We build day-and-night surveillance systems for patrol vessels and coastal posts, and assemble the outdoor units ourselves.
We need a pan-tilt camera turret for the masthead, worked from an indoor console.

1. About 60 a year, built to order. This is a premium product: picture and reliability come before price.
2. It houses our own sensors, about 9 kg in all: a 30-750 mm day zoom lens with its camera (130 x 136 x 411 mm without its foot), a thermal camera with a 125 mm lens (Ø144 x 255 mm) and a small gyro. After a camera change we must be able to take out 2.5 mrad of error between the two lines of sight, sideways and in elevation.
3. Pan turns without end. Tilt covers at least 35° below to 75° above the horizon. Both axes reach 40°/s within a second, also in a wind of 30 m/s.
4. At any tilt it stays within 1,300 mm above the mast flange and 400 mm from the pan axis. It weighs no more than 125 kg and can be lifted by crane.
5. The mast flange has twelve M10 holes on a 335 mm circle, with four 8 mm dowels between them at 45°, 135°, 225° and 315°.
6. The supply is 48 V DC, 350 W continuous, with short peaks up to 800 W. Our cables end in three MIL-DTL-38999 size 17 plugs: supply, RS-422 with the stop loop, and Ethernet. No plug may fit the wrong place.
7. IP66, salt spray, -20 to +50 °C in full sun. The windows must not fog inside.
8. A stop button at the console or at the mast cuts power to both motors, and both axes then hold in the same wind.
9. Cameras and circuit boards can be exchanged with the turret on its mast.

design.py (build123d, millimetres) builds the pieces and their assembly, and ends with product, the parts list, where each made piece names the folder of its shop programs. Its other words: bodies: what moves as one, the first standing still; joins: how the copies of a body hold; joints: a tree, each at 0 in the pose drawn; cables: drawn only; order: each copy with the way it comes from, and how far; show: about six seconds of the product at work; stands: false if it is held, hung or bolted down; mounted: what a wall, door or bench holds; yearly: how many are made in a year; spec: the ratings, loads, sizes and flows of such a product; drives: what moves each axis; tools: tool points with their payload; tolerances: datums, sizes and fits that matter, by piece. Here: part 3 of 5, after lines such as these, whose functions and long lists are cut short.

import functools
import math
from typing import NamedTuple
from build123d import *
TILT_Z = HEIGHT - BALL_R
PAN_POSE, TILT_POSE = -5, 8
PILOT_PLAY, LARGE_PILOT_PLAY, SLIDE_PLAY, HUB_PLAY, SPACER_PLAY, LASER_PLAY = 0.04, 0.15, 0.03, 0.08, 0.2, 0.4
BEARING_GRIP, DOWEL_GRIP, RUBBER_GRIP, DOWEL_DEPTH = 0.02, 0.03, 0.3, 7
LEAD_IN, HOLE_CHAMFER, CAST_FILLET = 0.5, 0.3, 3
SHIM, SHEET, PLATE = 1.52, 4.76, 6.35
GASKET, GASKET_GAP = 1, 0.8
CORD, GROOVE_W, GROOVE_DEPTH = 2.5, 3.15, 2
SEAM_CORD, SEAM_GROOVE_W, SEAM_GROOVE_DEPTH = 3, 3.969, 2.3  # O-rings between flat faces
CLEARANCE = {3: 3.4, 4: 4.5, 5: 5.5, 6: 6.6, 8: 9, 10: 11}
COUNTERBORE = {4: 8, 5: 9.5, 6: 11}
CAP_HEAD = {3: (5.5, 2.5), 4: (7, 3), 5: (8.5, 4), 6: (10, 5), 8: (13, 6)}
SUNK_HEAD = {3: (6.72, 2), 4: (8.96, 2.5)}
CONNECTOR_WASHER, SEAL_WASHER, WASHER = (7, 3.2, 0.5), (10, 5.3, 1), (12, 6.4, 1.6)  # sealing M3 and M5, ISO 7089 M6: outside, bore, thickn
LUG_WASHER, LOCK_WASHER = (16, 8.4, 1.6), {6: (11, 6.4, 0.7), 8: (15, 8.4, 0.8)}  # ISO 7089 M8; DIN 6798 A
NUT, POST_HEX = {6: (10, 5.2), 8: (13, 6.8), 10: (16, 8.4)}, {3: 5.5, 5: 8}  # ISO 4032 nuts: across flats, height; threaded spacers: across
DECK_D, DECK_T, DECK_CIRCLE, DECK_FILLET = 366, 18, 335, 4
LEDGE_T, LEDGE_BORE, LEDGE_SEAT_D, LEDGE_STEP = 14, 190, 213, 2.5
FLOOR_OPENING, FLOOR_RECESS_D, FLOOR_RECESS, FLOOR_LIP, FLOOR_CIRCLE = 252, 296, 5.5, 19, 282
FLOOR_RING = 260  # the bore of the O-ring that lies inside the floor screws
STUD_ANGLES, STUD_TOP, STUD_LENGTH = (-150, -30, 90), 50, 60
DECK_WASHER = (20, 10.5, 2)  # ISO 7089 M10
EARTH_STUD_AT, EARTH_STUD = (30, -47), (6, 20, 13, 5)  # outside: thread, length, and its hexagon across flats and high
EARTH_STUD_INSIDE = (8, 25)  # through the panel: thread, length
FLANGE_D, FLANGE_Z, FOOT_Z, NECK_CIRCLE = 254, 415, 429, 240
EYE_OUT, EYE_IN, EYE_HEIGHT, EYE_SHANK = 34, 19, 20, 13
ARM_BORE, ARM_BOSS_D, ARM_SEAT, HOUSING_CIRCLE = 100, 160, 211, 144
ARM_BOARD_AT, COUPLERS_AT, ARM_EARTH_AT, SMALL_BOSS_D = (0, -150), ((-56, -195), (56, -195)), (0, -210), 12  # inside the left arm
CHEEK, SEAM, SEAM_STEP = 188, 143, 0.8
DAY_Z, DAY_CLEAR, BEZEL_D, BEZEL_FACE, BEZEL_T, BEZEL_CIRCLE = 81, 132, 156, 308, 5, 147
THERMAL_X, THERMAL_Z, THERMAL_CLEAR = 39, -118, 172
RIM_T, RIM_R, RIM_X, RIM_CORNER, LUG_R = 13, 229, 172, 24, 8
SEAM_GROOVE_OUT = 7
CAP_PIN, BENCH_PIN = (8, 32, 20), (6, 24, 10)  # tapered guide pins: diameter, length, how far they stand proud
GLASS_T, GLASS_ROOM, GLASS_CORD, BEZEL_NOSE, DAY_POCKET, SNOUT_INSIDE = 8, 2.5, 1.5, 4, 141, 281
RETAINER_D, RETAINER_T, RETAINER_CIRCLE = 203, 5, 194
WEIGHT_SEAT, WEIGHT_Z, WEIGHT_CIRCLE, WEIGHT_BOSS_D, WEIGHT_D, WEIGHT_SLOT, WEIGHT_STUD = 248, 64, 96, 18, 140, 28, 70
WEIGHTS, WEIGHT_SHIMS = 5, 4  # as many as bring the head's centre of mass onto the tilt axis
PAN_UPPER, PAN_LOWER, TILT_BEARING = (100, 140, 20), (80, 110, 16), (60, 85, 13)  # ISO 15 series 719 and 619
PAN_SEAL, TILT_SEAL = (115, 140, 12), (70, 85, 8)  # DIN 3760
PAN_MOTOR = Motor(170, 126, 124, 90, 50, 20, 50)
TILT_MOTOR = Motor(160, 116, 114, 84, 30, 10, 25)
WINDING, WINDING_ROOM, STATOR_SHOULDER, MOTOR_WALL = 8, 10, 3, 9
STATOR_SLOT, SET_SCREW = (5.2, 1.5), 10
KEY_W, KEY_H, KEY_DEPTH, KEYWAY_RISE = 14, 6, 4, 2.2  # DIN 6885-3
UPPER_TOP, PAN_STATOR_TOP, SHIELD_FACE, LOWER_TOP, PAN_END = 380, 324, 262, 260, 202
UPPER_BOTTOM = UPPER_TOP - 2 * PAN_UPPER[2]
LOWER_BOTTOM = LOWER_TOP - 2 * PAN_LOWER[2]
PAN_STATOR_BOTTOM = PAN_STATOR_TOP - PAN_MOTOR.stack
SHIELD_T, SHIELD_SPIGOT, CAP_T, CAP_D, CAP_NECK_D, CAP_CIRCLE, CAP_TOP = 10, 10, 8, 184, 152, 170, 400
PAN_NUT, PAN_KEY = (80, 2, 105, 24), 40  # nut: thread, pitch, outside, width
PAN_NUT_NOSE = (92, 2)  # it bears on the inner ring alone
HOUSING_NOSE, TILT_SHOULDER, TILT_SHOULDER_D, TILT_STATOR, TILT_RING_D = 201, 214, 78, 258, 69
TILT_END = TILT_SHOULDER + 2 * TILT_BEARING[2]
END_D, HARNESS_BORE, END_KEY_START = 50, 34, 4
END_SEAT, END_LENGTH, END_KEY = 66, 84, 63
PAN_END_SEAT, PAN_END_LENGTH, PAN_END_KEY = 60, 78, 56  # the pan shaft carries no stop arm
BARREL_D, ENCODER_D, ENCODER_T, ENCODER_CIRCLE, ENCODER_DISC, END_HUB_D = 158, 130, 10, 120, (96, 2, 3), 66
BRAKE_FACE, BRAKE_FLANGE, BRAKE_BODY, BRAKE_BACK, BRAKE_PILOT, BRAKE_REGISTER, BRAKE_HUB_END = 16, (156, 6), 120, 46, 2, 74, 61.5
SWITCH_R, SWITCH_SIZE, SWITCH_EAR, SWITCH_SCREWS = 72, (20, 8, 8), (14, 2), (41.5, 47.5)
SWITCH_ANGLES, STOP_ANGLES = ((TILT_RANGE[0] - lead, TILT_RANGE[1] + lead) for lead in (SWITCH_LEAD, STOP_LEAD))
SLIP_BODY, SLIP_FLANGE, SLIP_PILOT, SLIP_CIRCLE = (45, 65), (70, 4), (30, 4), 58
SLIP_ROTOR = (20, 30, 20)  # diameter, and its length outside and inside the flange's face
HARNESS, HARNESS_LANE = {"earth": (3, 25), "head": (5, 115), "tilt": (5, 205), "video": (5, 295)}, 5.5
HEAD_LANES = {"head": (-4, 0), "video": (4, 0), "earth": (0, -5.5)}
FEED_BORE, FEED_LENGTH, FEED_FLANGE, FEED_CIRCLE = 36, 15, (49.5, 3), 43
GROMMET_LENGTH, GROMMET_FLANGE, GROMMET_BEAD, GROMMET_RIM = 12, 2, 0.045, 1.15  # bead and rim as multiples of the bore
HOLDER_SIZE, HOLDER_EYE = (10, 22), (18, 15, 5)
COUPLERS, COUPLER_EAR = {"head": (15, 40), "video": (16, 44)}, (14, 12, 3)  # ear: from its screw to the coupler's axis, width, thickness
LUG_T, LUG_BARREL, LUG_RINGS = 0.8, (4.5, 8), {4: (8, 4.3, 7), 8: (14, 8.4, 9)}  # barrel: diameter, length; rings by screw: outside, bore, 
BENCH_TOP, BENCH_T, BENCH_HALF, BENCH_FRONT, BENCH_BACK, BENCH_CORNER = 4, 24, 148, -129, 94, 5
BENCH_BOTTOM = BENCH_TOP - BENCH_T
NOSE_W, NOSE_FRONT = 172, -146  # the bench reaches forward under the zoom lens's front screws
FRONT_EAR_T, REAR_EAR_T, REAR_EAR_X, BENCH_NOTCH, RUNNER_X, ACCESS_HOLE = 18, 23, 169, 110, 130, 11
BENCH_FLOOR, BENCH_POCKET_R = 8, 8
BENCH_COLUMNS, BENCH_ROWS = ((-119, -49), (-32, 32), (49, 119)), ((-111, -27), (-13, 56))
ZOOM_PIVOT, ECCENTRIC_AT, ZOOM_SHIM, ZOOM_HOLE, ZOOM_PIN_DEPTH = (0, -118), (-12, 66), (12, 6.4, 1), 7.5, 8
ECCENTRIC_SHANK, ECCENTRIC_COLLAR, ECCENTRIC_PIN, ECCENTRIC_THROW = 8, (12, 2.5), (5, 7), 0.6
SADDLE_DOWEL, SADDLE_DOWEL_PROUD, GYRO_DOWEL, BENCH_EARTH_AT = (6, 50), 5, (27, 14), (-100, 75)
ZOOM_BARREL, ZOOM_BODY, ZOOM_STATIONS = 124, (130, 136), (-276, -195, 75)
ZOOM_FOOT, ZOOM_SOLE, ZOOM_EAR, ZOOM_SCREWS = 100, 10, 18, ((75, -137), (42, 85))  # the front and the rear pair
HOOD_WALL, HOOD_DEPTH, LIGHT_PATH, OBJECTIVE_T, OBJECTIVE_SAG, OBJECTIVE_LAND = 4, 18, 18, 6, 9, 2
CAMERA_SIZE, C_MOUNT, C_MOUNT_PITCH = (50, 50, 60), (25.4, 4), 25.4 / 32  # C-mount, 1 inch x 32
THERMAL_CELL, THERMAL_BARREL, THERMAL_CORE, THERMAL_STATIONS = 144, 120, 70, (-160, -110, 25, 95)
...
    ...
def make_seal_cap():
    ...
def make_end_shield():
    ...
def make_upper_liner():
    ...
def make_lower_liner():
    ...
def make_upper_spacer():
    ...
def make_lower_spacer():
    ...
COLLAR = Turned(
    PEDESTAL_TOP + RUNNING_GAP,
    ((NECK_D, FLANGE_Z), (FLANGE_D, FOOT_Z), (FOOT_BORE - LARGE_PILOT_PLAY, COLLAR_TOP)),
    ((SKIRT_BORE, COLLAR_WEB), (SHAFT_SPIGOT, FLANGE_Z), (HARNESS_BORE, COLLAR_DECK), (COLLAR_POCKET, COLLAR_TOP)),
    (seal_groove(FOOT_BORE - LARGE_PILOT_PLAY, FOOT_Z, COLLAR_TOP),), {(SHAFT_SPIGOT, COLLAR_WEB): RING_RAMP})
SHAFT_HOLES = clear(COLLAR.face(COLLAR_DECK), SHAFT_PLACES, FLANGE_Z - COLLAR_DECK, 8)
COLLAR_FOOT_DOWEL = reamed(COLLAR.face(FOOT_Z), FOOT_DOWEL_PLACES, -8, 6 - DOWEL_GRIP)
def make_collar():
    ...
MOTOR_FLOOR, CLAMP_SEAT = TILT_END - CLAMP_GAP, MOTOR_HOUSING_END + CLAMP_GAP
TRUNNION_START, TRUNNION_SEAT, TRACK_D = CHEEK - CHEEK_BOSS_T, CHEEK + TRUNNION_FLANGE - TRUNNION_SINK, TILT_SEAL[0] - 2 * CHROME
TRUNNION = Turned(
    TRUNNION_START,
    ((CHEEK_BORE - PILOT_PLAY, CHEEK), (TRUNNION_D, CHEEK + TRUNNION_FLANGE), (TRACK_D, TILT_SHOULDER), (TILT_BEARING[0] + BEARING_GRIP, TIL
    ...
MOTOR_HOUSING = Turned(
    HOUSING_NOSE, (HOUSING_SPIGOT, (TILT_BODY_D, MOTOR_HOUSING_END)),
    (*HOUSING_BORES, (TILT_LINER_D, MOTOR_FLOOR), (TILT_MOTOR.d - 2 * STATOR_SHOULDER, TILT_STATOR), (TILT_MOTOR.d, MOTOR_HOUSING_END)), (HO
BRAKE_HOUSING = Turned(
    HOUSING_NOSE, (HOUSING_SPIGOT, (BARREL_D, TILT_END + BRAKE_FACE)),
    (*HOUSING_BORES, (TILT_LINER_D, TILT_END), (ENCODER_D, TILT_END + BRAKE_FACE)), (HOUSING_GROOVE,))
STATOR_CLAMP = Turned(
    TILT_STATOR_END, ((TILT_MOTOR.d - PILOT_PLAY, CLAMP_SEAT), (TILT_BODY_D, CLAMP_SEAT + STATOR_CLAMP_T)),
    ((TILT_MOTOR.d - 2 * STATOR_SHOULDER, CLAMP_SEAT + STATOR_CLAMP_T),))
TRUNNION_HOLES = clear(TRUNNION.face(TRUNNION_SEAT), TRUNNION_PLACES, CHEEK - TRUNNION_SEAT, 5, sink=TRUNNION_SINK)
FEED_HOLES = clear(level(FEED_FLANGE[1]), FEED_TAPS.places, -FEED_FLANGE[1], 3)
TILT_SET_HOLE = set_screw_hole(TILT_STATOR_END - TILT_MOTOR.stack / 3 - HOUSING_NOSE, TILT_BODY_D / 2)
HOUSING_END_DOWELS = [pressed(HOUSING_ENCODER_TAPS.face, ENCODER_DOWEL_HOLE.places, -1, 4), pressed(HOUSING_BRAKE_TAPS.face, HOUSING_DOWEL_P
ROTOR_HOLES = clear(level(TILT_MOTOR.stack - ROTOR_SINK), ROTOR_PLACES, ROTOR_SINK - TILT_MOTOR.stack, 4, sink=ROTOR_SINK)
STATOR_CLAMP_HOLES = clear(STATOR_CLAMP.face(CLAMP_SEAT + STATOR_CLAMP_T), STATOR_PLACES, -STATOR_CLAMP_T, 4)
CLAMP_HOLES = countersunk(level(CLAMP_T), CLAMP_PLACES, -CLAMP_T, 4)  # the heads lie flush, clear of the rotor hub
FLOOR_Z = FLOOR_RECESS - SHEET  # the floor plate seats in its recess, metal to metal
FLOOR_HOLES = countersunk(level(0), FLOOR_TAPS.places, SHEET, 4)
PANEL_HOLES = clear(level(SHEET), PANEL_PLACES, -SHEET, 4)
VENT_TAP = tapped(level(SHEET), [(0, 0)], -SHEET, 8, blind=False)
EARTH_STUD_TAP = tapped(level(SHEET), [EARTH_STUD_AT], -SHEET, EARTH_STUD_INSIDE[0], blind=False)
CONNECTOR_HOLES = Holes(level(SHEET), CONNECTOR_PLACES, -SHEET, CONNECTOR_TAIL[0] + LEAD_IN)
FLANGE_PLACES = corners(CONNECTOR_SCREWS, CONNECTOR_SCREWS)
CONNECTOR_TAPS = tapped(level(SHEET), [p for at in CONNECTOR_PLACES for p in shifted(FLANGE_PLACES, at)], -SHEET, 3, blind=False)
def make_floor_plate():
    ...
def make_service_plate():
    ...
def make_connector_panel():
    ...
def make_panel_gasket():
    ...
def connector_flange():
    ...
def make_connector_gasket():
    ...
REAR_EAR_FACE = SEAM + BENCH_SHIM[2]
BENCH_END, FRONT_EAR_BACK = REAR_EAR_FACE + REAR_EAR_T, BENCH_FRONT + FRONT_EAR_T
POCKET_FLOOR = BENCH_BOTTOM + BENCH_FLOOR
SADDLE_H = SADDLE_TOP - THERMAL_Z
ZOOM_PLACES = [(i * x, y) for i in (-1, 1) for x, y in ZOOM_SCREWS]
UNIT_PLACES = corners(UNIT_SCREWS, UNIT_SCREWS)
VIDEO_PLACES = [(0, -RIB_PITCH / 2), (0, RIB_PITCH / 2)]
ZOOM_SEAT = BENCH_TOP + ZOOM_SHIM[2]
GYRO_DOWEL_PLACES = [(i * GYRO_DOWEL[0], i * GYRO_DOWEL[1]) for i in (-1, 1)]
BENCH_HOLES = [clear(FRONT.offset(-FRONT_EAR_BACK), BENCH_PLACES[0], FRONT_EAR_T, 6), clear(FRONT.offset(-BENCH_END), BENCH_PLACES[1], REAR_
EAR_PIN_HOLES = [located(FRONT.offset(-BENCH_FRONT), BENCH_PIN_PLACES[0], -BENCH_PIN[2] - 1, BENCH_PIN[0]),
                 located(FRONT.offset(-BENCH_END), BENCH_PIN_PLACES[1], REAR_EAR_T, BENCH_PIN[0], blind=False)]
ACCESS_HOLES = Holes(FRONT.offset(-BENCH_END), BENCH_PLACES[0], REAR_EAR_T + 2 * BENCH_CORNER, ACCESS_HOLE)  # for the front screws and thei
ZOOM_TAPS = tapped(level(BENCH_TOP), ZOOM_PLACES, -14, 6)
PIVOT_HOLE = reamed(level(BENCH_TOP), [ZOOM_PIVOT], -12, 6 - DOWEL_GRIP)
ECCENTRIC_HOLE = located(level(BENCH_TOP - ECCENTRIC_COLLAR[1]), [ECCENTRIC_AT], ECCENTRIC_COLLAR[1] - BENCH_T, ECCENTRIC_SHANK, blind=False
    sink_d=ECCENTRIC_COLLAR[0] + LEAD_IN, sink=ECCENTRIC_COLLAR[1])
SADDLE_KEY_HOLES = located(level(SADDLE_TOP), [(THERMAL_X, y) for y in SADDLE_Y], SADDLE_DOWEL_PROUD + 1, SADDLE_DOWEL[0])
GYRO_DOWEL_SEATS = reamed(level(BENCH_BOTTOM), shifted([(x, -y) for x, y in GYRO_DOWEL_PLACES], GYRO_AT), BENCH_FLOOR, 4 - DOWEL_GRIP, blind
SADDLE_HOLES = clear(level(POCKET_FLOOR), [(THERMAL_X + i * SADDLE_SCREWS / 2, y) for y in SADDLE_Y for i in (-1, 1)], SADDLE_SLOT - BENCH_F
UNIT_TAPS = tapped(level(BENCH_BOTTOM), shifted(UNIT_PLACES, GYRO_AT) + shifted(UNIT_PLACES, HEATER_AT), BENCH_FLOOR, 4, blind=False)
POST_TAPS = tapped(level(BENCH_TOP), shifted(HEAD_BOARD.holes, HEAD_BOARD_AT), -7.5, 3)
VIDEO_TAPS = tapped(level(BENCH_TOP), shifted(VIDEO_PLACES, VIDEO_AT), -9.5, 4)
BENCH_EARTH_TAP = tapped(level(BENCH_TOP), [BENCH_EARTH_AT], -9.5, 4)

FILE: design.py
DRYER_TAP = tapped(level(BENCH_TOP), [DRYER_AT], -12, 8)
BENCH_EYE = Holes(level(BENCH_TOP), [BENCH_EYE_AT], -BENCH_T, LANYARD_HOLE)
# Saddle and strap lie about the lens's axis, which is their z; their y points up.
SADDLE_TAPS = tapped(FRONT.offset(-SADDLE_H), [(i * SADDLE_SCREWS / 2, 0) for i in (-1, 1)], 12, 6)
# A dowel passes through each saddle, into the bench above and the thermal camera's barrel below: it fixes the camera's line, roll and place.
SADDLE_DOWEL_HOLE = reamed(SADDLE_TAPS.face, [(0, 0)], SADDLE_H - THERMAL_BARREL / 2 + 1, SADDLE_DOWEL[0] - DOWEL_GRIP, blind=False)
STRAP_PLACES = [(i * STRAP_SCREWS / 2, 0) for i in (-1, 1)]
STRAP_TAPS = tapped(FRONT, STRAP_PLACES, -12, 6)
STRAP_HOLES = clear(FRONT.offset(STRAP_GAP + STRAP_EAR), STRAP_PLACES, -STRAP_EAR, 6)


def bench_notch(plane=Plane.XY):
    """The gap between the rear arms, through which the cameras' cables pass."""
    with BuildSketch(plane) as notch, Locations((0, BENCH_BACK)):
        RectangleRounded(2 * BENCH_NOTCH, BENCH_END - BENCH_BACK + 2 * BENCH_POCKET_R, BENCH_POCKET_R, align=(Align.CENTER, Align.MIN))
    return notch.sketch


def bench_outline(plane=Plane.XY):
    with BuildSketch(plane) as bench:
        with Locations((0, BENCH_END)):
            Rectangle(2 * BENCH_HALF, BENCH_END - BENCH_FRONT, align=(Align.CENTER, Align.MAX))
            Rectangle(2 * REAR_EAR_X, REAR_EAR_T, align=(Align.CENTER, Align.MAX))
            Rectangle(NOSE_W, BENCH_END - NOSE_FRONT, align=(Align.CENTER, Align.MAX))
        fillet([v for v in bench.vertices() if abs(v.X) == (BENCH_HALF if v.Y > 0 else NOSE_W / 2)], BENCH_CORNER)
    return bench.sketch


def bench_rebates(plane=Plane.XY):
    """Along both edges, between the ears: what is left below them are the runners."""
    width = 2 * (BENCH_HALF - RUNNER_X)
    with BuildSketch(plane) as rebates, Locations(*((i * BENCH_HALF, FRONT_EAR_BACK) for i in (-1, 1))):
        RectangleRounded(width, REAR_EAR_FACE - BENCH_CORNER - FRONT_EAR_BACK, BENCH_CORNER, align=(Align.CENTER, Align.MIN))
    return rebates.sketch

def bench_pockets(plane=Plane.XY):
    with BuildSketch(plane) as pockets:
        for left, right in BENCH_COLUMNS:
            for front, back in BENCH_ROWS:
                with Locations((left, front)):
                    RectangleRounded(right - left, back - front, BENCH_POCKET_R, align=Align.MIN)
    return pockets.sketch


def saddle_slots(plane=Plane.XY):
    with BuildSketch(plane) as slots:
        with Locations(*((THERMAL_X, y) for y in SADDLE_Y)):
            RectangleRounded(SADDLE_W + 2 * BENCH_CORNER + 1, SADDLE_T + SPACER_PLAY / 2, BENCH_CORNER)
    return slots.sketch


def make_camera_bench():
    with BuildPart() as bench:
        extrude(bench_outline(level(BENCH_BOTTOM)), BENCH_T)
        extrude(bench_notch(level(BENCH_BOTTOM)), BENCH_T, mode=Mode.SUBTRACT)
        extrude(bench_pockets(level(POCKET_FLOOR)), BENCH_T, mode=Mode.SUBTRACT)
        extrude(bench_rebates(level(POCKET_FLOOR)), BENCH_T, mode=Mode.SUBTRACT)
        extrude(saddle_slots(level(BENCH_BOTTOM)), SADDLE_SLOT, mode=Mode.SUBTRACT)
        drill(*BENCH_HOLES, *EAR_PIN_HOLES, ACCESS_HOLES, ZOOM_TAPS, PIVOT_HOLE, ECCENTRIC_HOLE, SADDLE_HOLES, SADDLE_KEY_HOLES, GYRO_DOWEL_SEATS,
              UNIT_TAPS, POST_TAPS, VIDEO_TAPS, BENCH_EARTH_TAP, DRYER_TAP, BENCH_EYE)
    return bench.part


def saddle_outline(plane=Plane.XY):
    with BuildSketch(plane) as saddle:
        Rectangle(SADDLE_W, SADDLE_H, align=(Align.CENTER, Align.MIN))
        chamfer(saddle.vertices().group_by(Axis.Y)[-1], STRAP_EAR)
        Circle(THERMAL_BARREL / 2, mode=Mode.SUBTRACT)
    return saddle.sketch


def make_lens_saddle():
    with BuildPart() as saddle:
        extrude(saddle_outline(), SADDLE_T / 2, both=True)
        drill(SADDLE_TAPS, SADDLE_DOWEL_HOLE, STRAP_TAPS)
    return saddle.part


def strap_outline(plane=Plane.XY):
    with BuildSketch(plane) as strap:
        Circle(THERMAL_BARREL / 2 + STRAP_T)
        with Locations((0, -STRAP_GAP)):
            Rectangle(SADDLE_W, STRAP_EAR, align=(Align.CENTER, Align.MAX))
            Rectangle(SADDLE_W, SADDLE_W, align=(Align.CENTER, Align.MAX), mode=Mode.INTERSECT)
        fillet([v for v in strap.vertices() if abs(v.X) < STRAP_SCREWS / 2 and v.Y < -STRAP_EAR], BENCH_CORNER)
        Circle(THERMAL_BARREL / 2, mode=Mode.SUBTRACT)
    return strap.sketch


def make_lens_strap():
    with BuildPart() as strap:
        extrude(strap_outline(), SADDLE_T / 2, both=True)
        drill(STRAP_HOLES)
    return strap.part


def trim_plate(thickness):
    with BuildPart() as weight:
        with BuildSketch():
            Circle(WEIGHT_D / 2)
            with Locations(*WEIGHT_TAPS.places):
                SlotCenterToCenter(WEIGHT_SLOT, CLEARANCE[6], rotation=90, mode=Mode.SUBTRACT)
        extrude(amount=thickness)
    return weight.part


def make_trim_weight():
    return trim_plate(PLATE)


def make_trim_shim():
    return trim_plate(SHIM)


# ================================================================ circuit boards, bare
def bare_board(board):
    with BuildPart() as bare:
        with BuildSketch():
            RectangleRounded(*board.size, BOARD_CORNER)
            with Locations(*board.holes):
                Circle(BOARD_HOLE / 2, mode=Mode.SUBTRACT)
        extrude(amount=BOARD_T)
    return bare.part


def make_control_board():
    return bare_board(CONTROL_BOARD)


def make_drive_board():
    return bare_board(DRIVE_BOARD)


def make_head_board():
    return bare_board(HEAD_BOARD)


# ================================================================ standard parts
def hex_socket(across, z, depth):
    """Cuts a key's socket down from z."""
    with BuildSketch(level(z)) as socket:
        RegularPolygon(across / 2, 6, major_radius=False)
    extrude(socket.sketch, -depth, mode=Mode.SUBTRACT)


@functools.cache
def make_cap_screw(m, length):
    head, key = CAP_HEAD[m]
    with BuildPart() as screw:
        Cylinder(head / 2, m, align=UP)
        chamfer(screw.edges().sort_by(Axis.Z)[-1], m / 10)
        Cylinder(m / 2, length, align=DOWN)
        hex_socket(key, m, m / 2)
    return screw.part


@functools.cache
def make_sunk_screw(m, length):
    head, key = SUNK_HEAD[m]
    with BuildPart() as screw:
        revolve(outline([(0, 0), (head / 2, 0), (m / 2, (m - head) / 2), (m / 2, -length), (0, -length)]), Axis.Z)
        hex_socket(key, 0, m / 2)
    return screw.part


def make_set_screw(m=PAN_SET_HOLE.d):
    with BuildPart() as screw:
        Cylinder(m / 2, SET_SCREW, align=DOWN)
        hex_socket(m / 2, 0, SET_SCREW / 3)
    return screw.part


@functools.cache
def make_dowel(d, length):
    with BuildPart() as dowel:
        Cylinder(d / 2, length, align=UP)
        chamfer(dowel.edges().filter_by(GeomType.CIRCLE), d / 10)
    return dowel.part


def make_guide_pin(d, length, proud, relieved=False):
    """A tapered locating pin whose proud end points up. A relieved one bears on two narrow lands only, and is free along its x."""
    r, edge = d / 2, d / 10
    with BuildPart() as pin:
        revolve(outline([(0, 0), (r - edge, 0), (r, edge), (r, length - 2 * d / 3), (r / 3, length), (0, length)]), Axis.Z)
        if relieved:
            with BuildSketch(level(length - proud)):
                Circle(d)
                Polygon((0.35 * d, 0), (0, 0.7 * d), (-0.35 * d, 0), (0, -0.7 * d), align=None, mode=Mode.SUBTRACT)
            extrude(amount=proud, mode=Mode.SUBTRACT)
    return pin.part


def make_eccentric_pin():
    """From the underside of its collar. A key turns it from below the bench."""
    (collar, collar_t), (pin, pin_length) = ECCENTRIC_COLLAR, ECCENTRIC_PIN
    with BuildPart() as eccentric:
        Cylinder(ECCENTRIC_SHANK / 2, BENCH_T - collar_t, align=DOWN)
        Cylinder(collar / 2, collar_t, align=UP)
        with Locations((0, ECCENTRIC_THROW, collar_t)):
            Cylinder(pin / 2, pin_length, align=UP)
        chamfer(eccentric.edges().sort_by(Axis.Z)[-1], LEAD_IN)
        hex_socket(ECCENTRIC_SHANK / 2, collar_t - BENCH_T, -ECCENTRIC_SHANK / 2)
    return eccentric.part


def make_rod(m, length):
    with BuildPart() as rod:
        Cylinder(m / 2, length, align=DOWN)
    return rod.part


def make_nut(m):
    across, height = NUT[m]
    with BuildPart() as nut:
        with BuildSketch():
            RegularPolygon(across / 2, 6, major_radius=False)
            Circle(m / 2, mode=Mode.SUBTRACT)
        extrude(amount=height)
    return nut.part


def make_o_ring(bore, cord=CORD):
    with BuildPart() as o_ring:
        Torus((bore + cord) / 2, cord / 2)
    return o_ring.part


def make_seam_ring():
    path = rim_outline(SEAM_GROOVE_OUT).wire()
    with BuildPart() as cord:
        with BuildSketch(Plane(path @ 0, z_dir=path % 0)):
            Circle(SEAM_CORD / 2)
        sweep(path=path)
    return cord.part


def make_bearing_ring(size, outer):
    """The inner or the outer ring of a ball bearing; balls and cage are drawn with the outer one"""
    bore, outside, width = size
    race, inner_rim, outer_rim = (bore + share * (outside - bore) for share in (0.2, 0.35, 0.65))
    rim = width / 5
    if not outer:
        return turned(Turned(0, ((inner_rim, rim), (race, width - rim), (inner_rim, width)), ((bore, width),)))
    rim += SLIDE_PLAY
    return turned(Turned(0, ((outside, width),), ((outer_rim, rim), (race + PILOT_PLAY, width - rim), (outer_rim, width))))


def make_lip_seal(size):
    """Drawn as it is sold: its lip a little inside the shaft's diameter, its rubber case a little over the bore's."""
    (shaft, outside, width), lip = size, RUBBER_GRIP
    r, case, wall = shaft / 2, (outside + RUBBER_GRIP) / 2, width / 5
    with BuildPart() as seal:
        revolve(outline([(r + wall / 2, 0), (case, 0), (case, width), (case - wall, width), (case - wall, wall), (r + 1.5 * wall, wall),
                         (r + 1.5 * wall, width - wall), (r + wall / 2, width - wall), (r - lip, width - 1.5 * wall), (r + wall / 2, width / 2)]), Axis.Z)
    return seal.part


def make_lock_nut(size):
    thread, _, outside, width = size
    with BuildPart() as nut:
        revolve(Turned(0, ((outside, width),), ((thread, width),)).section(), Axis.Z)
        with PolarLocations(outside / 2, 4):
            Box(width / 2, width / 2, width, align=UP, mode=Mode.SUBTRACT)
    return nut.part


def make_pan_nut():
    """All is done from its face: four holes take a pin spanner, and four screws between them spread its two halves to lock the thread."""
    thread, _, outside, width = PAN_NUT
    with BuildPart() as nut:
        revolve(Turned(0, ((outside, width - PAN_NUT_NOSE[1]), (PAN_NUT_NOSE[0], width)), ((thread, width),)).section(), Axis.Z)
        drill(Holes(level(0), ring((thread + outside) / 2, 4), width / 3, 6))
        with BuildSketch(), Locations(*ring((thread + outside) / 2, 4, 45)):
            Circle(COUNTERBORE[4] / 2)
            Circle(CAP_HEAD[4][0] / 2, mode=Mode.SUBTRACT)
            RegularPolygon(CAP_HEAD[4][1] / 2, 6, major_radius=False)
        extrude(amount=3, mode=Mode.SUBTRACT)
    return nut.part


def make_key(length, square_end=False):
    with BuildPart() as key:
        extrude(key_outline(length, Plane.XY, square_end), KEY_H)
    return key.part


def make_lifting_eye():
    cord = (EYE_OUT - EYE_IN) / 2
    with BuildPart() as eye:
        with Locations((0, 0, EYE_HEIGHT)):
            Torus((EYE_OUT - cord) / 2, cord / 2, rotation=(90, 0, 90))
        Cone(EYE_IN / 2, cord / 2, cord * 0.8, align=UP)
        Cylinder(EYE_TAPS.d / 2, EYE_SHANK, align=DOWN)
    return eye.part


def make_post(m, height):
    """A hexagon spacer, male and female; each thread is two diameters long."""
    with BuildPart() as post:
        with BuildSketch():
            RegularPolygon(POST_HEX[m] / 2, 6, major_radius=False)
        extrude(amount=height)
        Cylinder(m / 2, 2 * m, align=DOWN)
        with Locations(level(height)):
            Cylinder(m / 2, 2 * m, align=DOWN, mode=Mode.SUBTRACT)
    return post.part


def make_standoff():
    """Its head is clinched into a blind pocket, and leaves no mark outside."""
    with BuildPart() as standoff:
        Cylinder(STANDOFF_D / 2, STANDOFF_H, align=UP)
        Cylinder((STANDOFF_POCKET[0] + STANDOFF_GRIP) / 2, STANDOFF_POCKET[1] - 0.1, align=DOWN)
        with Locations(level(STANDOFF_H)):
            Cylinder(1.5, 6, align=DOWN, mode=Mode.SUBTRACT)
    return standoff.part


def make_grommet(*cables, bore=HARNESS_BORE, length=GROMMET_LENGTH, bead=GROMMET_BEAD):
    """A flanged rubber plug as it is sold, with two sealing beads and a hole for each cable (diameter, place)."""
    with BuildPart() as grommet:
        Cylinder((bore + RUBBER_GRIP) / 2, length, align=DOWN)
        with Locations(level(-length / 4), level(-3 * length / 4)):
            Torus(bore / 2, bead * bore)
        Cylinder(GROMMET_RIM * bore / 2, GROMMET_FLANGE, align=UP)
        for d, place in cables:
            with Locations(place):
                Hole(d / 2)
    return grommet.part


def make_feed_through(*cables):
    """A flanged sleeve with an O-ring groove, and the way of each cable (diameter, place) through its resin."""
    with BuildPart() as feed:
        Cylinder((FEED_BORE - PILOT_PLAY) / 2, FEED_LENGTH, align=DOWN)
        chamfer(feed.edges().sort_by(Axis.Z)[0], LEAD_IN)
        Cylinder(FEED_FLANGE[0] / 2, FEED_FLANGE[1], align=UP)
        with BuildSketch(level(-FEED_LENGTH / 2)):
            Circle(FEED_BORE / 2)
            Circle(FEED_BORE / 2 - GROOVE_DEPTH, mode=Mode.SUBTRACT)
        extrude(amount=GROOVE_W / 2, both=True, mode=Mode.SUBTRACT)
        for d, place in cables:
            with Locations(place):
                Hole(d / 2)
        drill(FEED_HOLES)
    return feed.part


def make_cable_holder():
    """A pillar with a loose eye, in which the head's cables are free to twist."""
    (d, height), (outside, bore, width) = HOLDER_SIZE, HOLDER_EYE
    with BuildPart() as holder:
        Cylinder(d / 2, height, align=UP)
        Cylinder(HOLDER_TAP.d / 2, PLATE, align=DOWN)
        with BuildSketch(FRONT), Locations((0, height + bore / 2)):
            Circle(outside / 2)
            Circle(bore / 2, mode=Mode.SUBTRACT)
        extrude(amount=width / 2, both=True)
    return holder.part


def make_coupler(d, length):
    """A keyed plug and its socket, joined, on a clip with one screw."""
    reach, width, thickness = COUPLER_EAR
    with BuildPart() as coupler:
        with BuildSketch():
            SlotCenterPoint((reach / 2, 0), (0, 0), width)
        extrude(amount=thickness)
        with Locations((reach, 0, d / 2)):
            Cylinder(d / 2, length, rotation=(90, 0, 0))
        drill(clear(level(thickness), [(0, 0)], -thickness, 4))
    return coupler.part


def make_earth_lug(m):
    (outside, bore, start), (d, length) = LUG_RINGS[m], LUG_BARREL
    with BuildPart() as lug:
        with BuildSketch():
            Circle(outside / 2)
            Rectangle(start + 1, d, align=(Align.MIN, Align.CENTER))
            Circle(bore / 2, mode=Mode.SUBTRACT)
        extrude(amount=LUG_T)
        with Locations(RIGHT.offset(start) * Pos(0, d / 2 + LUG_T / 4)):
            Cylinder(d / 2, length, align=UP)
    return lug.part


def make_earth_stud():
    """Outside it takes the ship's bonding strap between two washers. Inside, one nut locks it in the panel, and a second one clamps the earth wire's lug."""
    m, length, across, height = EARTH_STUD
    with BuildPart() as stud:
        with BuildSketch():
            RegularPolygon(across / 2, 6, major_radius=False)
        extrude(amount=height)
        Cylinder(m / 2, length, align=UP)
        Cylinder(EARTH_STUD_TAP.d / 2, EARTH_STUD_INSIDE[1], align=DOWN)
    return stud.part


# ================================================================ bought units
def make_stator(motor):
    with BuildPart() as stator:
        Cylinder((motor.d - PILOT_PLAY) / 2, motor.stack, align=UP)
        with Locations(level(-WINDING)):
            Cylinder(motor.d / 2 - STATOR_SHOULDER - 2, motor.stack + 2 * WINDING, align=UP)
            Cylinder(motor.stator_bore / 2, motor.stack + 2 * WINDING, align=UP, mode=Mode.SUBTRACT)
        with Locations((motor.d / 2, 0)):
            Box(2 * STATOR_SLOT[1], STATOR_SLOT[0], motor.stack, align=UP, mode=Mode.SUBTRACT)
    return stator.part


def make_pan_rotor():
    with BuildPart() as rotor:
        Cylinder(PAN_MOTOR.rotor_d / 2, PAN_MOTOR.stack, align=UP)
        extrude(keyed_bore(PAN_MOTOR.bore), PAN_MOTOR.stack, mode=Mode.SUBTRACT)
    return rotor.part


def make_tilt_rotor():
    return flat_ring(TILT_MOTOR.rotor_d, TILT_MOTOR.bore, TILT_MOTOR.stack, ROTOR_HOLES)


def make_encoder_ring():
    d, start, thickness = ENCODER_DISC
    with BuildPart() as scale_ring:
        Cylinder(END_HUB_D / 2, BRAKE_FACE, align=UP)
        with Locations(level(start)):
            Cylinder(d / 2, thickness, align=UP)
        extrude(keyed_bore(END_D), BRAKE_FACE, mode=Mode.SUBTRACT)
    return scale_ring.part


def make_encoder_head():
    d, start, thickness = ENCODER_DISC
    return turned(Turned(0, ((ENCODER_D - PILOT_PLAY, ENCODER_T),), ((d + 4, start + thickness + 1), (END_HUB_D + 2, ENCODER_T))),
                  ENCODER_HOLES, ENCODER_DOWEL_HOLE)


def make_brake_body():
    (flange_d, flange_t), back = BRAKE_FLANGE, BRAKE_BACK - BRAKE_FACE
    with BuildPart() as brake:
        Cylinder(BRAKE_BODY / 2, back, align=UP)
        Cylinder(flange_d / 2, flange_t, align=UP)
        Cylinder((ENCODER_D - PILOT_PLAY) / 2, BRAKE_PILOT, align=DOWN)
        Cylinder(BRAKE_REGISTER / 2, back + BRAKE_PILOT, align=UP)
        Hole(END_HUB_D / 2 + 1)
        extrude(pin_slot(level(0), [(0, 0), *HOUSING_DOWEL_PLACES], 4), flange_t, mode=Mode.SUBTRACT)
        drill(BRAKE_HOLES, BRAKE_TAPS, BRAKE_BACK_DOWEL_HOLE)
    return brake.part


def make_brake_hub():
    with BuildPart() as hub:
        Cylinder(END_HUB_D / 2, BRAKE_HUB_END - BRAKE_FACE, align=UP)
        extrude(keyed_bore(END_D), BRAKE_HUB_END - BRAKE_FACE, mode=Mode.SUBTRACT)
    return hub.part


def make_slip_ring_stator():
    with BuildPart() as stator:
        Cylinder(SLIP_BODY[0] / 2, SLIP_BODY[1], align=UP)
        Cylinder(SLIP_FLANGE[0] / 2, SLIP_FLANGE[1], align=UP)
        Cylinder(SLIP_PILOT[0] / 2, SLIP_PILOT[1], align=DOWN)
        with Locations(level(SLIP_ROTOR[2] + LEAD_IN)):
            Cylinder((SLIP_ROTOR[0] + SPACER_PLAY) / 2, SLIP_BODY[1], align=DOWN, mode=Mode.SUBTRACT)
        drill(SLIP_HOLES)
    return stator.part


def make_slip_ring_rotor():
    d, outside, inside = SLIP_ROTOR
    with BuildPart() as rotor:
        Cylinder(d / 2, outside, align=DOWN)
        chamfer(rotor.edges().sort_by(Axis.Z)[0], 2 * LEAD_IN)
        Cylinder(d / 2, inside, align=UP)
    return rotor.part


def make_limit_switch():
    (length, width, height), (ear, ear_t) = SWITCH_SIZE, SWITCH_EAR
    with BuildPart() as switch:
        with Locations((SWITCH_R, 0)):
            Box(length, width, height, align=(Align.MAX, Align.CENTER, Align.MIN))
            Box(length + ear, width, ear_t, align=(Align.MAX, Align.CENTER, Align.MIN))
        drill(clear(level(ear_t), [(r, 0) for r in SWITCH_SCREWS], -ear_t, 3))
    return switch.part


def studded(d, height, m, stud):
    """A round fitting on a threaded stud."""
    with BuildPart() as fitting:
        Cylinder(d / 2, height, align=UP)
        chamfer(fitting.edges().sort_by(Axis.Z)[-1], min(d, height) / 5)
        Cylinder(m / 2, stud, align=DOWN)
    return fitting.part


def make_connector(position):
    """A square-flange receptacle, MIL-DTL-38999 shell 17, with its master keyway and the minor keyways of that key position."""
    flange, (shell, reach), (tail, tail_length) = CONNECTOR_FLANGE[1], CONNECTOR_SHELL, CONNECTOR_TAIL
    with BuildPart() as connector:
        extrude(connector_flange(), flange)
        Cylinder(shell / 2, flange + reach, align=UP)
        Cylinder(tail / 2, tail_length, align=DOWN)
        with Locations(level(flange + reach)):
            Cylinder(shell / 2 - flange, reach / 2, align=DOWN, mode=Mode.SUBTRACT)
            Box(flange, shell / 2 - 1, reach / 2, align=(Align.CENTER, Align.MIN, Align.MAX), mode=Mode.SUBTRACT)
            with Locations(*(Rot(0, 0, -angle) for angle in CONNECTOR_KEYS[position])):
                Box(flange / 2, shell / 2 - 1, reach / 2, align=(Align.CENTER, Align.MIN, Align.MAX), mode=Mode.SUBTRACT)
        with BuildSketch(level(CONNECTOR_BAND[1])):
            Circle(shell / 2 + 1)
            Circle(CONNECTOR_BAND[0] / 2, mode=Mode.SUBTRACT)
        extrude(amount=CONNECTOR_BAND[2], mode=Mode.SUBTRACT)
        drill(clear(level(flange), FLANGE_PLACES, -flange, 3))
    return connector.part


def make_socket(series, poles):
    """A keyed board header with its plug in it."""
    with BuildPart() as socket:
        Box(poles * series.pitch + series.ends, series.width, series.height, align=UP)
        chamfer(socket.edges().filter_by(Axis.X).group_by(Axis.Z)[-1].sort_by(Axis.Y)[0], 1)
    return socket.part


def make_window(pocket):
    with BuildPart() as pane:
        Cylinder((pocket - GLASS_ROOM) / 2, GLASS_T, align=UP)
    return pane.part


def make_window_ring(pocket):
    """The O-ring that centres a pane in its pocket."""
    return make_o_ring(pocket - 2 * GLASS_CORD, GLASS_CORD)


def lens_hood(plane, d, length):
    """Cuts the seat of a lens's front element, and the light's path behind it."""
    seat = d / 2 - HOOD_WALL
    with Locations(plane):
        Cylinder(seat - OBJECTIVE_LAND, HOOD_DEPTH, align=DOWN, mode=Mode.SUBTRACT)
    with Locations(plane.offset(-HOOD_DEPTH)):
        Cylinder(seat, OBJECTIVE_T, align=UP, mode=Mode.SUBTRACT)
        Cone(LIGHT_PATH / 2, seat - HOOD_WALL, length - HOOD_DEPTH, align=DOWN, mode=Mode.SUBTRACT)


def make_objective(d):
    """The front element of a lens of that outer diameter."""
    r = d / 2 - HOOD_WALL
    with BuildPart() as objective:
        with BuildSketch(Plane.XZ):
            with BuildLine():
                Polyline((0, OBJECTIVE_T + OBJECTIVE_SAG), (0, 0), (r, 0), (r, OBJECTIVE_T), (r - OBJECTIVE_LAND, OBJECTIVE_T))
                TangentArc((0, OBJECTIVE_T + OBJECTIVE_SAG), (r - OBJECTIVE_LAND, OBJECTIVE_T), tangent=(1, 0))
            make_face()
        revolve(axis=Axis.Z)
    return objective.part


def make_zoom_lens():
    front, shoulder, back = ZOOM_STATIONS
    (ear_x, front_y), (_, rear_y) = ZOOM_SCREWS
    with BuildPart() as lens:
        with BuildSketch(DAY_AXIS.offset(-back)):
            RectangleRounded(*ZOOM_BODY, 2 * BENCH_POCKET_R)
        extrude(amount=back - shoulder)
        with Locations(DAY_AXIS.offset(-shoulder)):
            Cylinder(ZOOM_BARREL / 2, shoulder - front, align=UP)
        with Locations((0, (BENCH_FRONT + back) / 2, ZOOM_SEAT)):
            Box(ZOOM_FOOT, back - BENCH_FRONT, DAY_Z - ZOOM_SEAT, align=UP)
        with BuildSketch(level(ZOOM_SEAT)):
            with Locations((0, (front_y + rear_y) / 2)):
                RectangleRounded(ZOOM_FOOT, rear_y - front_y + ZOOM_EAR, BENCH_CORNER)
            with Locations((0, front_y)):
                RectangleRounded(2 * ear_x + ZOOM_EAR, ZOOM_EAR, BENCH_CORNER)
        extrude(amount=ZOOM_SOLE)
        with BuildSketch(level(ZOOM_SEAT)), Locations(ECCENTRIC_AT):
            SlotCenterToCenter(4 * ECCENTRIC_THROW, ECCENTRIC_PIN[0] + SLIDE_PLAY, rotation=90)
        extrude(amount=ZOOM_PIN_DEPTH, mode=Mode.SUBTRACT)
        with Locations(DAY_AXIS.offset(-back)):
            Cylinder(C_MOUNT[0] / 2, C_MOUNT[1], align=DOWN)
        lens_hood(DAY_AXIS.offset(-front), ZOOM_BARREL, back + C_MOUNT[1] - front)
        drill(ZOOM_HOLES, located(level(ZOOM_SEAT), [ZOOM_PIVOT], ZOOM_PIN_DEPTH, 6))
    return lens.part


def make_day_camera():
    with BuildPart() as camera:
        Box(*CAMERA_SIZE, align=DOWN)
        Cylinder(C_MOUNT[0] / 2, 2 * C_MOUNT[1], align=DOWN, mode=Mode.SUBTRACT)
    return camera.part


def make_thermal_camera():
    front, shoulder, core, back = THERMAL_STATIONS
    with BuildPart() as camera:
        with Locations(THERMAL_AXIS.offset(-core)):
            Box(THERMAL_CORE, THERMAL_CORE, back - core, align=DOWN)
            Cylinder(THERMAL_BARREL / 2, core - shoulder, align=UP)
        with Locations(THERMAL_AXIS.offset(-shoulder)):
            Cylinder(THERMAL_CELL / 2, shoulder - front, align=UP)
        lens_hood(THERMAL_AXIS.offset(-front), THERMAL_CELL, core - front)
        with BuildSketch(level(THERMAL_Z + THERMAL_BARREL / 2)):
            with Locations((THERMAL_X, SADDLE_Y[0])):
                Circle(SADDLE_KEY_HOLES.d / 2)
            with Locations((THERMAL_X, SADDLE_Y[1])):
                SlotCenterToCenter(2, SADDLE_KEY_HOLES.d, rotation=90)
        extrude(amount=-SADDLE_KEY_HOLES.depth, mode=Mode.SUBTRACT)
    return camera.part


UNIT_HOLES = clear(level(UNIT_FLANGE[1]), UNIT_PLACES, -UNIT_FLANGE[1], 4)
VIDEO_HOLES = clear(level(VIDEO_BASE[1]), VIDEO_PLACES, -VIDEO_BASE[1], 4)
ZOOM_HOLES = Holes(level(ZOOM_SEAT + ZOOM_SOLE), ZOOM_PLACES, -ZOOM_SOLE, ZOOM_HOLE)


def make_gyro():
    with BuildPart() as gyro:
        Box(UNIT_FLANGE[0], *UNIT_FLANGE, align=UP)
        Cylinder(GYRO_BODY[0] / 2, GYRO_BODY[1], align=UP)
        extrude(pin_slot(level(0), GYRO_DOWEL_PLACES, 4), UNIT_FLANGE[1], mode=Mode.SUBTRACT)
        drill(UNIT_HOLES, located(level(0), GYRO_DOWEL_PLACES[:1], UNIT_FLANGE[1], 4, blind=False))
    return gyro.part


def make_fan_heater():
    _, depth, height = HEATER_BODY
    with BuildPart() as heater:
        Box(UNIT_FLANGE[0], *UNIT_FLANGE, align=UP)
        Box(*HEATER_BODY, align=UP)
        with BuildSketch(FRONT.shift_origin((0, 0, (height + UNIT_FLANGE[1]) / 2))), GridLocations(0, HEATER_SLOT[0] / HEATER_SLOTS, 1, HEATER_SLOTS):
            SlotOverall(*HEATER_SLOT)
        extrude(amount=depth / 2, both=True, mode=Mode.SUBTRACT)
        drill(UNIT_HOLES)
    return heater.part


def make_video_encoder():
    with BuildPart() as encoder:
        Box(*VIDEO_BODY, align=UP)
        Box(VIDEO_BODY[0], *VIDEO_BASE, align=UP)
        drill(VIDEO_HOLES)
    return encoder.part


# ================================================================ where things stand
PAN = Pos(0, 0, STUD_LENGTH - STUD_TOP)  # the deck's face, with the studs' ends below it
BASE = PAN * Rot(0, 0, -PAN_POSE)
YOKE = PAN * Pos(0, 0, TILT_Z)
HEAD = YOKE * Rot(-TILT_POSE, 0, 0)
ARMS = [YOKE * side.location for side in (RIGHT, LEFT)]
TRUNNIONS = [HEAD * side.location for side in (RIGHT, LEFT)]
# The braked shaft ends of pan and tilt: z runs outward from the shaft's shoulder.
END_FIXED = [BASE * Pos(0, 0, PAN_END) * FLIP, ARMS[1] * Pos(0, 0, TILT_END)]
END_TURNING = [PAN * Pos(0, 0, PAN_END) * FLIP, TRUNNIONS[1] * Pos(0, 0, TILT_END)]
PANELS = [BASE * pad.offset(GASKET_GAP).location for pad in PADS]
SADDLES = [HEAD * THERMAL_AXIS.offset(-y).location for y in SADDLE_Y]
SERVICE = PANELS[1] * Rot(0, 180, 0)  # the service plate's inner face
IN_ARM = ARMS[1] * Pos(0, 0, ARM_SEAT)  # the tops of the left arm's bosses
BOARD_FRAMES = [SERVICE * Pos(0, 0, STANDOFF_H), SERVICE * Pos(0, STACK_Y, STANDOFF_H + BOARD_T + STACK_POST) * Rot(0, 0, 180),
                IN_ARM * Pos(*ARM_BOARD_AT, POST_H), HEAD * Pos(*HEAD_BOARD_AT, BENCH_TOP + POST_H)]
BOARDS = list(zip((CONTROL_BOARD, DRIVE_BOARD, DRIVE_BOARD, HEAD_BOARD), BOARD_FRAMES))

CONTROL, PAN_DRIVE, TILT_DRIVE, IN_HEAD = range(4)
GYRO, HEATER = (HEAD * Pos(*at, BENCH_BOTTOM) * FLIP for at in (GYRO_AT, HEATER_AT))
VIDEO = HEAD * Pos(*VIDEO_AT, BENCH_TOP)
STUDS = [BASE * Pos(*polar(DECK_CIRCLE / 2, angle)) for angle in STUD_ANGLES]
GASKET_SINK = (GASKET_GAP - GASKET) / 2


def z(height):
    return Pos(0, 0, height)


def over(frames, holes, rise=0):
    """A place rise above the mouth of each hole of a pattern, in each frame."""
    return [frame * seat * z(rise) for frame in frames for seat in holes.seats]


def sunk(frames, *patterns):
    """The place of a dowel in each hole of the patterns."""
    return [place for holes in patterns for place in over(frames, holes, -DOWEL_DEPTH)]


def stacked(frame, *thicknesses):
    """The places of pieces that lie one on the other, and of the last one on top of them."""
    return [frame * z(sum(thicknesses[:k])) for k in range(len(thicknesses) + 1)]


def on_board(k, holes=None):
    """A place on top of a board at each of its screw holes."""
    board, frame = BOARDS[k]
    return [frame * Pos(x, y, BOARD_T) for x, y in holes or board.holes]


def socket_places(kind):
    """The board's number and the place of each socket of that kind."""
    return [(k, frame * Pos(x, y, BOARD_T)) for k, (board, frame) in enumerate(BOARDS) for name, x, y in board.sockets.values() if name == kind]


def groove_middle(shape, k=0):
    return z(shape.grooves[k][1] + GROOVE_W / 2)


SWITCHES = [END_FIXED[1] * z(STOP_FACE) * Rot(0, 0, angle) for angle in SWITCH_ANGLES]
BUFFERS = over([END_FIXED[1] * z(BRAKE_BACK)], BUFFER_TAPS)
SLIP_RING = END_FIXED[0] * z(SLIP_FACE)
COUPLER_FRAMES = {name: IN_ARM * Pos(place) * Rot(0, 0, 180 * (place[0] < 0)) for name, place in zip(COUPLERS, COUPLERS_AT)}
EARTH_LUGS = [IN_ARM * Pos(ARM_EARTH_AT) * Rot(0, 0, 180), IN_ARM * Pos(*ARM_EARTH_AT, LUG_T), HEAD * Pos(*BENCH_EARTH_AT, BENCH_TOP) * Rot(0, 0, 235)]
# On the earth stud, outward: two washers, lock washer, nut. Inward: lock washer, nut, lug, washer, lock washer, nut.
STRAP_STACK = stacked(PANELS[0] * Pos(*EARTH_STUD_AT, SHEET + EARTH_STUD[3]), WASHER[2], WASHER[2], LOCK_WASHER[6][2])
LUG_STACK = stacked(PANELS[0] * Pos(EARTH_STUD_AT) * Rot(0, 180, 0), LOCK_WASHER[8][2], NUT[8][1], LUG_T, LUG_WASHER[2], LOCK_WASHER[8][2])
TRIM_T = WEIGHTS * PLATE + WEIGHT_SHIMS * SHIM
SET_SCREW_RISE = SET_SCREW - MOTOR_WALL - STATOR_SLOT[1]
SET_SCREWS = over([BASE * PAN_HOUSING.place], PAN_SET_HOLE, SET_SCREW_RISE) + over([ARMS[0] * MOTOR_HOUSING.place], TILT_SET_HOLE, SET_SCREW_RISE)
CONNECTORS = over(PANELS[:1], CONNECTOR_HOLES, GASKET_GAP)
CONNECTOR_SEAT = GASKET_GAP + CONNECTOR_FLANGE[1]
TRUNNION_PLUG, FEED_THROUGH = (side * z(TRUNNION_START) * FLIP for side in TRUNNIONS)

# Name: thread, length, places. ISO 4762 cap screws unless listed as countersunk; all go in with medium thread locker.
SCREWS = {
    "Floor screw": (4, 12, over([BASE * z(FLOOR_Z)], FLOOR_HOLES)),
    "Board screw": (3, 6, on_board(CONTROL, CONTROL_TOP_HOLES) + on_board(PAN_DRIVE) + on_board(TILT_DRIVE) + on_board(IN_HEAD)),
    "Panel screw": (4, 12, over(PANELS, PANEL_HOLES)),
    "Connector screw": (3, 8, over(PANELS[:1], CONNECTOR_TAPS, CONNECTOR_SEAT + CONNECTOR_WASHER[2])),
    # These are driven from below, with a bit on a 350 mm extension.
    "Cartridge screw": (5, 25, over([BASE * PAN_HOUSING.place], CARTRIDGE_TAPS, LEDGE_T)),
    # These are tightened to 1.5 N m only, to spare the web under the upper liner.
    "Seal cap screw": (5, 16, over([BASE * SEAL_CAP.place], CAP_HOLES)),
    "Shield screw": (4, 20, over([BASE * PAN_HOUSING.place], SHIELD_TAPS, SHIELD_T)),
    "Shaft screw": (8, 25, over([PAN * COLLAR.place], SHAFT_HOLES)),
    "Neck screw": (6, 25, over([YOKE], FOOT_TAPS, FOOT_Z - FLANGE_Z)),
    "Encoder screw": (3, 16, over(END_FIXED, ENCODER_HOLES)),
    "Brake screw": (5, 16, over([end * z(BRAKE_FACE) for end in END_FIXED], BRAKE_HOLES)),
    "Stop plate screw": (5, 16, over([END_FIXED[1] * z(BRAKE_BACK)], STOP_PLATE_HOLES)),
    "Slip plate screw": (5, 12, over([SLIP_RING * z(-SHEET)], SLIP_PLATE_HOLES)),
    "Slip ring screw": (3, 8, over([SLIP_RING], SLIP_HOLES)),
    "Switch screw": (3, 6, [switch * Pos(r, 0, SWITCH_EAR[1]) for switch in SWITCHES for r in SWITCH_SCREWS]),
    "Post screw": (6, 25, [post * z(POST_TOP + WASHER[2]) for post in BUFFERS]),
    "Coupler screw": (4, 10, [frame * z(COUPLER_EAR[2]) for frame in COUPLER_FRAMES.values()]),
    "Earth screw": (4, 8, [lug * z(LUG_T) for lug in EARTH_LUGS[1:]]),
    "Trunnion screw": (5, 16, over([side * TRUNNION.place for side in TRUNNIONS], TRUNNION_HOLES)),
    "Feed-through screw": (3, 8, over([FEED_THROUGH], FEED_HOLES)),
    "Housing screw": (5, 40, [place for taps, floor in zip(HOUSING_TAPS, (MOTOR_FLOOR, TILT_END)) for place in over([YOKE], taps, floor - ARM_SEAT)]),
    "Bearing clamp screw": (4, 16, over([ARMS[0] * z(TILT_END)], CLAMP_HOLES)),
    "Rotor screw": (4, 35, over([TRUNNIONS[0] * z(TILT_STATOR)], ROTOR_HOLES)),
    "Stator clamp screw": (4, 12, over([ARMS[0] * STATOR_CLAMP.place], STATOR_CLAMP_HOLES)),
    "Cover screw": (4, 12, over([arm * z(COVER_FACE) for arm in ARMS], COVER_HOLES)),
    "Front cap screw": (5, 25, over([HEAD], FRONT_TAPS, RIM_T)),
    "Rear cap screw": (5, 16, over([HEAD], REAR_HOLES, SEAL_WASHER[2])),
    "Bezel screw": (3, 12, over([HEAD], BEZEL_TAPS, BEZEL_T)),
    "Retainer screw": (3, 12, over([HEAD], RETAINER_TAPS, RETAINER_T)),
    "Front bench screw": (6, 30, over([HEAD], BENCH_HOLES[0])),
    "Bench screw": (6, 35, over([HEAD], BENCH_HOLES[1])),
    "Zoom screw": (6, 25, over([HEAD], ZOOM_HOLES, WASHER[2])),
    "Saddle screw": (6, 16, over([HEAD], SADDLE_HOLES)),
    "Strap screw": (6, 20, over(SADDLES, STRAP_HOLES)),
    "Unit screw": (4, 10, over([GYRO, HEATER], UNIT_HOLES) + over([VIDEO], VIDEO_HOLES)),
}
COUNTERSUNK = ("Floor screw", "Bearing clamp screw", "Bezel screw")


def screws(name):
    m, length, places = SCREWS[name]
    screw = (make_sunk_screw if name in COUNTERSUNK else make_cap_screw)(m, length)
    return [place * screw for place in places]


def at(places, piece):
    return [place * piece for place in places]


def sockets(kind):
    return at([place for _, place in socket_places(kind)], make_socket(*SOCKETS[kind]))


if __name__ == "__main__":
    upper_z = (UPPER_BOTTOM + PAN_UPPER[2], UPPER_BOTTOM)
    lower_z = (LOWER_BOTTOM + PAN_LOWER[2], LOWER_BOTTOM)
    tilt_z = (TILT_SHOULDER, TILT_SHOULDER + TILT_BEARING[2])
    tilt_ends = [END_TURNING[1], TRUNNIONS[0] * z(TILT_END)]
    end_washers = [END_TURNING[0] * z(BRAKE_HUB_END), *(end * z(ARM_END) for end in tilt_ends)]
    day, thermal = HEAD * DAY_AXIS.location, HEAD * THERMAL_AXIS.location
    harness = [(d, polar(HARNESS_LANE, angle)) for d, angle in HARNESS.values()]
    head_leads = [(HARNESS[name][0], (x, -y)) for name, (x, y) in HEAD_LANES.items()]
    bench_pins = [*(place * FLIP for place in over([HEAD], BENCH_PIN_HOLES[0])), *over([HEAD], BENCH_PIN_HOLES[1], BENCH_PIN[2] - BENCH_PIN[1])]
    clocking = [*sunk([BASE * PAN_HOUSING.place], SHIELD_DOWEL_SEAT), *sunk([BASE * END_SHIELD.place], *SHIELD_END_DOWELS),
                *sunk([ARMS[1] * BRAKE_HOUSING.place], *HOUSING_END_DOWELS), *sunk([END_FIXED[1] * z(BRAKE_FACE)], BRAKE_BACK_DOWEL_HOLE),
                *sunk([HEAD], GYRO_DOWEL_SEATS)]
    seam_rise = SEAM - SEAM_GROOVE_DEPTH + SEAM_CORD / 2
    assembly = Compound(children=[
        BASE * make_pedestal(),  # Pedestal-1
        *at([stud * z(STUD_TOP) for stud in STUDS], make_rod(10, STUD_LENGTH)),  # Deck stud
        *at([stud * z(DECK_T) for stud in STUDS], flat_ring(*DECK_WASHER)),  # Deck washer
        *at([stud * z(DECK_T + DECK_WASHER[2]) for stud in STUDS], make_nut(10)),  # Deck nut
        BASE * z(FLOOR_Z) * make_floor_plate(),  # Floor plate-1
        BASE * z(FLOOR_RECESS + SEAM_GROOVE_DEPTH - SEAM_CORD / 2) * make_o_ring(FLOOR_RING, SEAM_CORD),  # Floor ring-1
        *screws("Floor screw"),  # Floor screw
        *at([SERVICE * Pos(place) for place in CONTROL_BOARD.holes], make_standoff()),  # Standoff
        *at(on_board(CONTROL)[:4], make_post(3, STACK_POST)),  # Stack post
        BOARD_FRAMES[0] * make_control_board(),  # Control board-1
        *at(BOARD_FRAMES[1:3], make_drive_board()),  # Drive board
        BOARD_FRAMES[3] * make_head_board(),  # Head board-1
        *screws("Board screw"),  # Board screw
        *sockets("Two pole"),  # Two pole socket
        *sockets("Three pole"),  # Three pole socket
        *sockets("Four pole"),  # Four pole socket
        *sockets("Drive feed"),  # Drive feed socket
        *sockets("Head feed"),  # Head feed socket
        *sockets("Camera"),  # Camera socket
        *sockets("Limit"),  # Limit socket
        *sockets("Thermal"),  # Thermal socket
        *sockets("Six pole"),  # Six pole socket
        *sockets("Sensor"),  # Sensor socket
        PANELS[0] * make_connector_panel(),  # Connector panel-1
        PANELS[1] * make_service_plate(),  # Service plate-1
        *at([panel * z(GASKET_SINK - GASKET_GAP) for panel in PANELS], make_panel_gasket()),  # Panel gasket
        *screws("Panel screw"),  # Panel screw
        CONNECTORS[2] * make_connector("N"),  # Connector-1
        CONNECTORS[1] * make_connector("A"),  # Data connector-1
        CONNECTORS[0] * make_connector("B"),  # Video connector-1
        *at([connector * z(GASKET_SINK - GASKET_GAP) for connector in CONNECTORS], make_connector_gasket()),  # Connector gasket
        *at(over(PANELS[:1], CONNECTOR_TAPS, CONNECTOR_SEAT), flat_ring(*CONNECTOR_WASHER)),  # Connector washer
        *screws("Connector screw"),  # Connector screw
        *at(over(PANELS[:1], EARTH_STUD_TAP), make_earth_stud()),  # Earth stud
        *at(STRAP_STACK[:2], flat_ring(*WASHER)),  # Bonding washer
        STRAP_STACK[2] * flat_ring(*LOCK_WASHER[6]),  # Bonding lock washer-1
        STRAP_STACK[3] * make_nut(6),  # Bonding nut-1
        *at(LUG_STACK[::4], flat_ring(*LOCK_WASHER[8])),  # Earth lock washer
        *at(LUG_STACK[1::4], make_nut(8)),  # Earth nut
        LUG_STACK[2] * make_earth_lug(8),  # Stud lug-1
        LUG_STACK[3] * flat_ring(*LUG_WASHER),  # Earth washer-1
        *at(over(PANELS[1:], VENT_TAP), studded(*VENT_SIZE, VENT_TAP.d, FITTING_STUD)),  # Vent

        BASE * PAN_HOUSING.place * make_pan_housing(),  # Pan housing-1
        BASE * UPPER_LINER.place * make_upper_liner(),  # Upper liner-1
        *at(sunk([BASE * PAN_HOUSING.place], CARTRIDGE_DOWEL_HOLE) + sunk([YOKE], *ARM_DOWEL_HOLES), make_dowel(5, 14)),  # Housing dowel
        *at(clocking, make_dowel(4, 12)),  # Clocking dowel
        BASE * groove_middle(PAN_HOUSING) * make_o_ring(PAN_HOUSING.grooves[0][0]),  # Housing ring-1
        *screws("Cartridge screw"),  # Cartridge screw
        PAN * PAN_SHAFT.place * make_pan_shaft(),  # Pan shaft-1
        *at([PAN * z(h) for h in upper_z], make_bearing_ring(PAN_UPPER, False)),  # Upper bearing inner
        *at([BASE * z(h) for h in upper_z], make_bearing_ring(PAN_UPPER, True)),  # Upper bearing outer
        *at([PAN * z(h) for h in lower_z], make_bearing_ring(PAN_LOWER, False)),  # Lower bearing inner
        *at([BASE * z(h) for h in lower_z], make_bearing_ring(PAN_LOWER, True)),  # Lower bearing outer
        BASE * SEAL_CAP.place * make_seal_cap(),  # Seal cap-1
        BASE * groove_middle(SEAL_CAP) * make_o_ring(SEAL_CAP.grooves[0][0]),  # Cap ring-1
        BASE * z(SEAL_FLOOR) * make_lip_seal(PAN_SEAL),  # Pan seal-1
        *screws("Seal cap screw"),  # Seal cap screw
        PAN * UPPER_SPACER.place * make_upper_spacer(),  # Upper spacer-1
        PAN * PAN_SHAFT.place * ROTOR_KEYWAY.location * make_key(PAN_KEY),  # Rotor key-1
        BASE * z(PAN_STATOR_BOTTOM) * make_stator(PAN_MOTOR),  # Pan stator-1
        PAN * z(PAN_STATOR_BOTTOM) * make_pan_rotor(),  # Pan rotor-1
        PAN * LOWER_SPACER.place * make_lower_spacer(),  # Lower spacer-1
        BASE * END_SHIELD.place * make_end_shield(),  # End shield-1
        BASE * LOWER_LINER.place * make_lower_liner(),  # Lower liner-1
        *screws("Shield screw"),  # Shield screw
        PAN * z(LOWER_BOTTOM - PAN_NUT[3]) * make_pan_nut(),  # Pan nut-1
        PAN * COLLAR.place * make_collar(),  # Collar-1
        PAN * groove_middle(PAN_SHAFT, 2) * make_o_ring(PAN_SHAFT.grooves[2][0]),  # Shaft ring-1
        PAN * groove_middle(COLLAR) * make_o_ring(COLLAR.grooves[0][0]),  # Collar ring-1
        *at(over([PAN * PAN_SHAFT.place], SHAFT_DOWEL_HOLE, SHAFT_DOWEL_HOLE.depth), make_dowel(8, 20)),  # Shaft dowel
        *screws("Shaft screw"),  # Shaft screw
        *at(over([PAN * COLLAR.place], COLLAR_FOOT_DOWEL, COLLAR_FOOT_DOWEL.depth), make_dowel(6, 16)),  # Foot dowel
        *screws("Neck screw"),  # Neck screw

        END_TURNING[0] * key_seat(END_D, END_KEY_START).location * make_key(PAN_END_KEY, True),  # Pan end key-1
        *at([end * key_seat(END_D, END_KEY_START).location for end in tilt_ends], make_key(END_KEY, True)),  # End key
        *at(END_TURNING, make_encoder_ring()),  # Encoder ring
        *at(END_FIXED, make_encoder_head()),  # Encoder head
        *screws("Encoder screw"),  # Encoder screw
        *at([end * z(BRAKE_FACE) for end in END_FIXED], make_brake_body()),  # Brake body
        *at([end * z(BRAKE_FACE) for end in END_TURNING], make_brake_hub()),  # Brake hub
        *screws("Brake screw"),  # Brake screw
        END_FIXED[1] * z(BRAKE_BACK) * make_stop_plate(),  # Stop plate-1
        *screws("Stop plate screw"),  # Stop plate screw
        *at(SWITCHES, make_limit_switch()),  # Limit switch
        *screws("Switch screw"),  # Switch screw
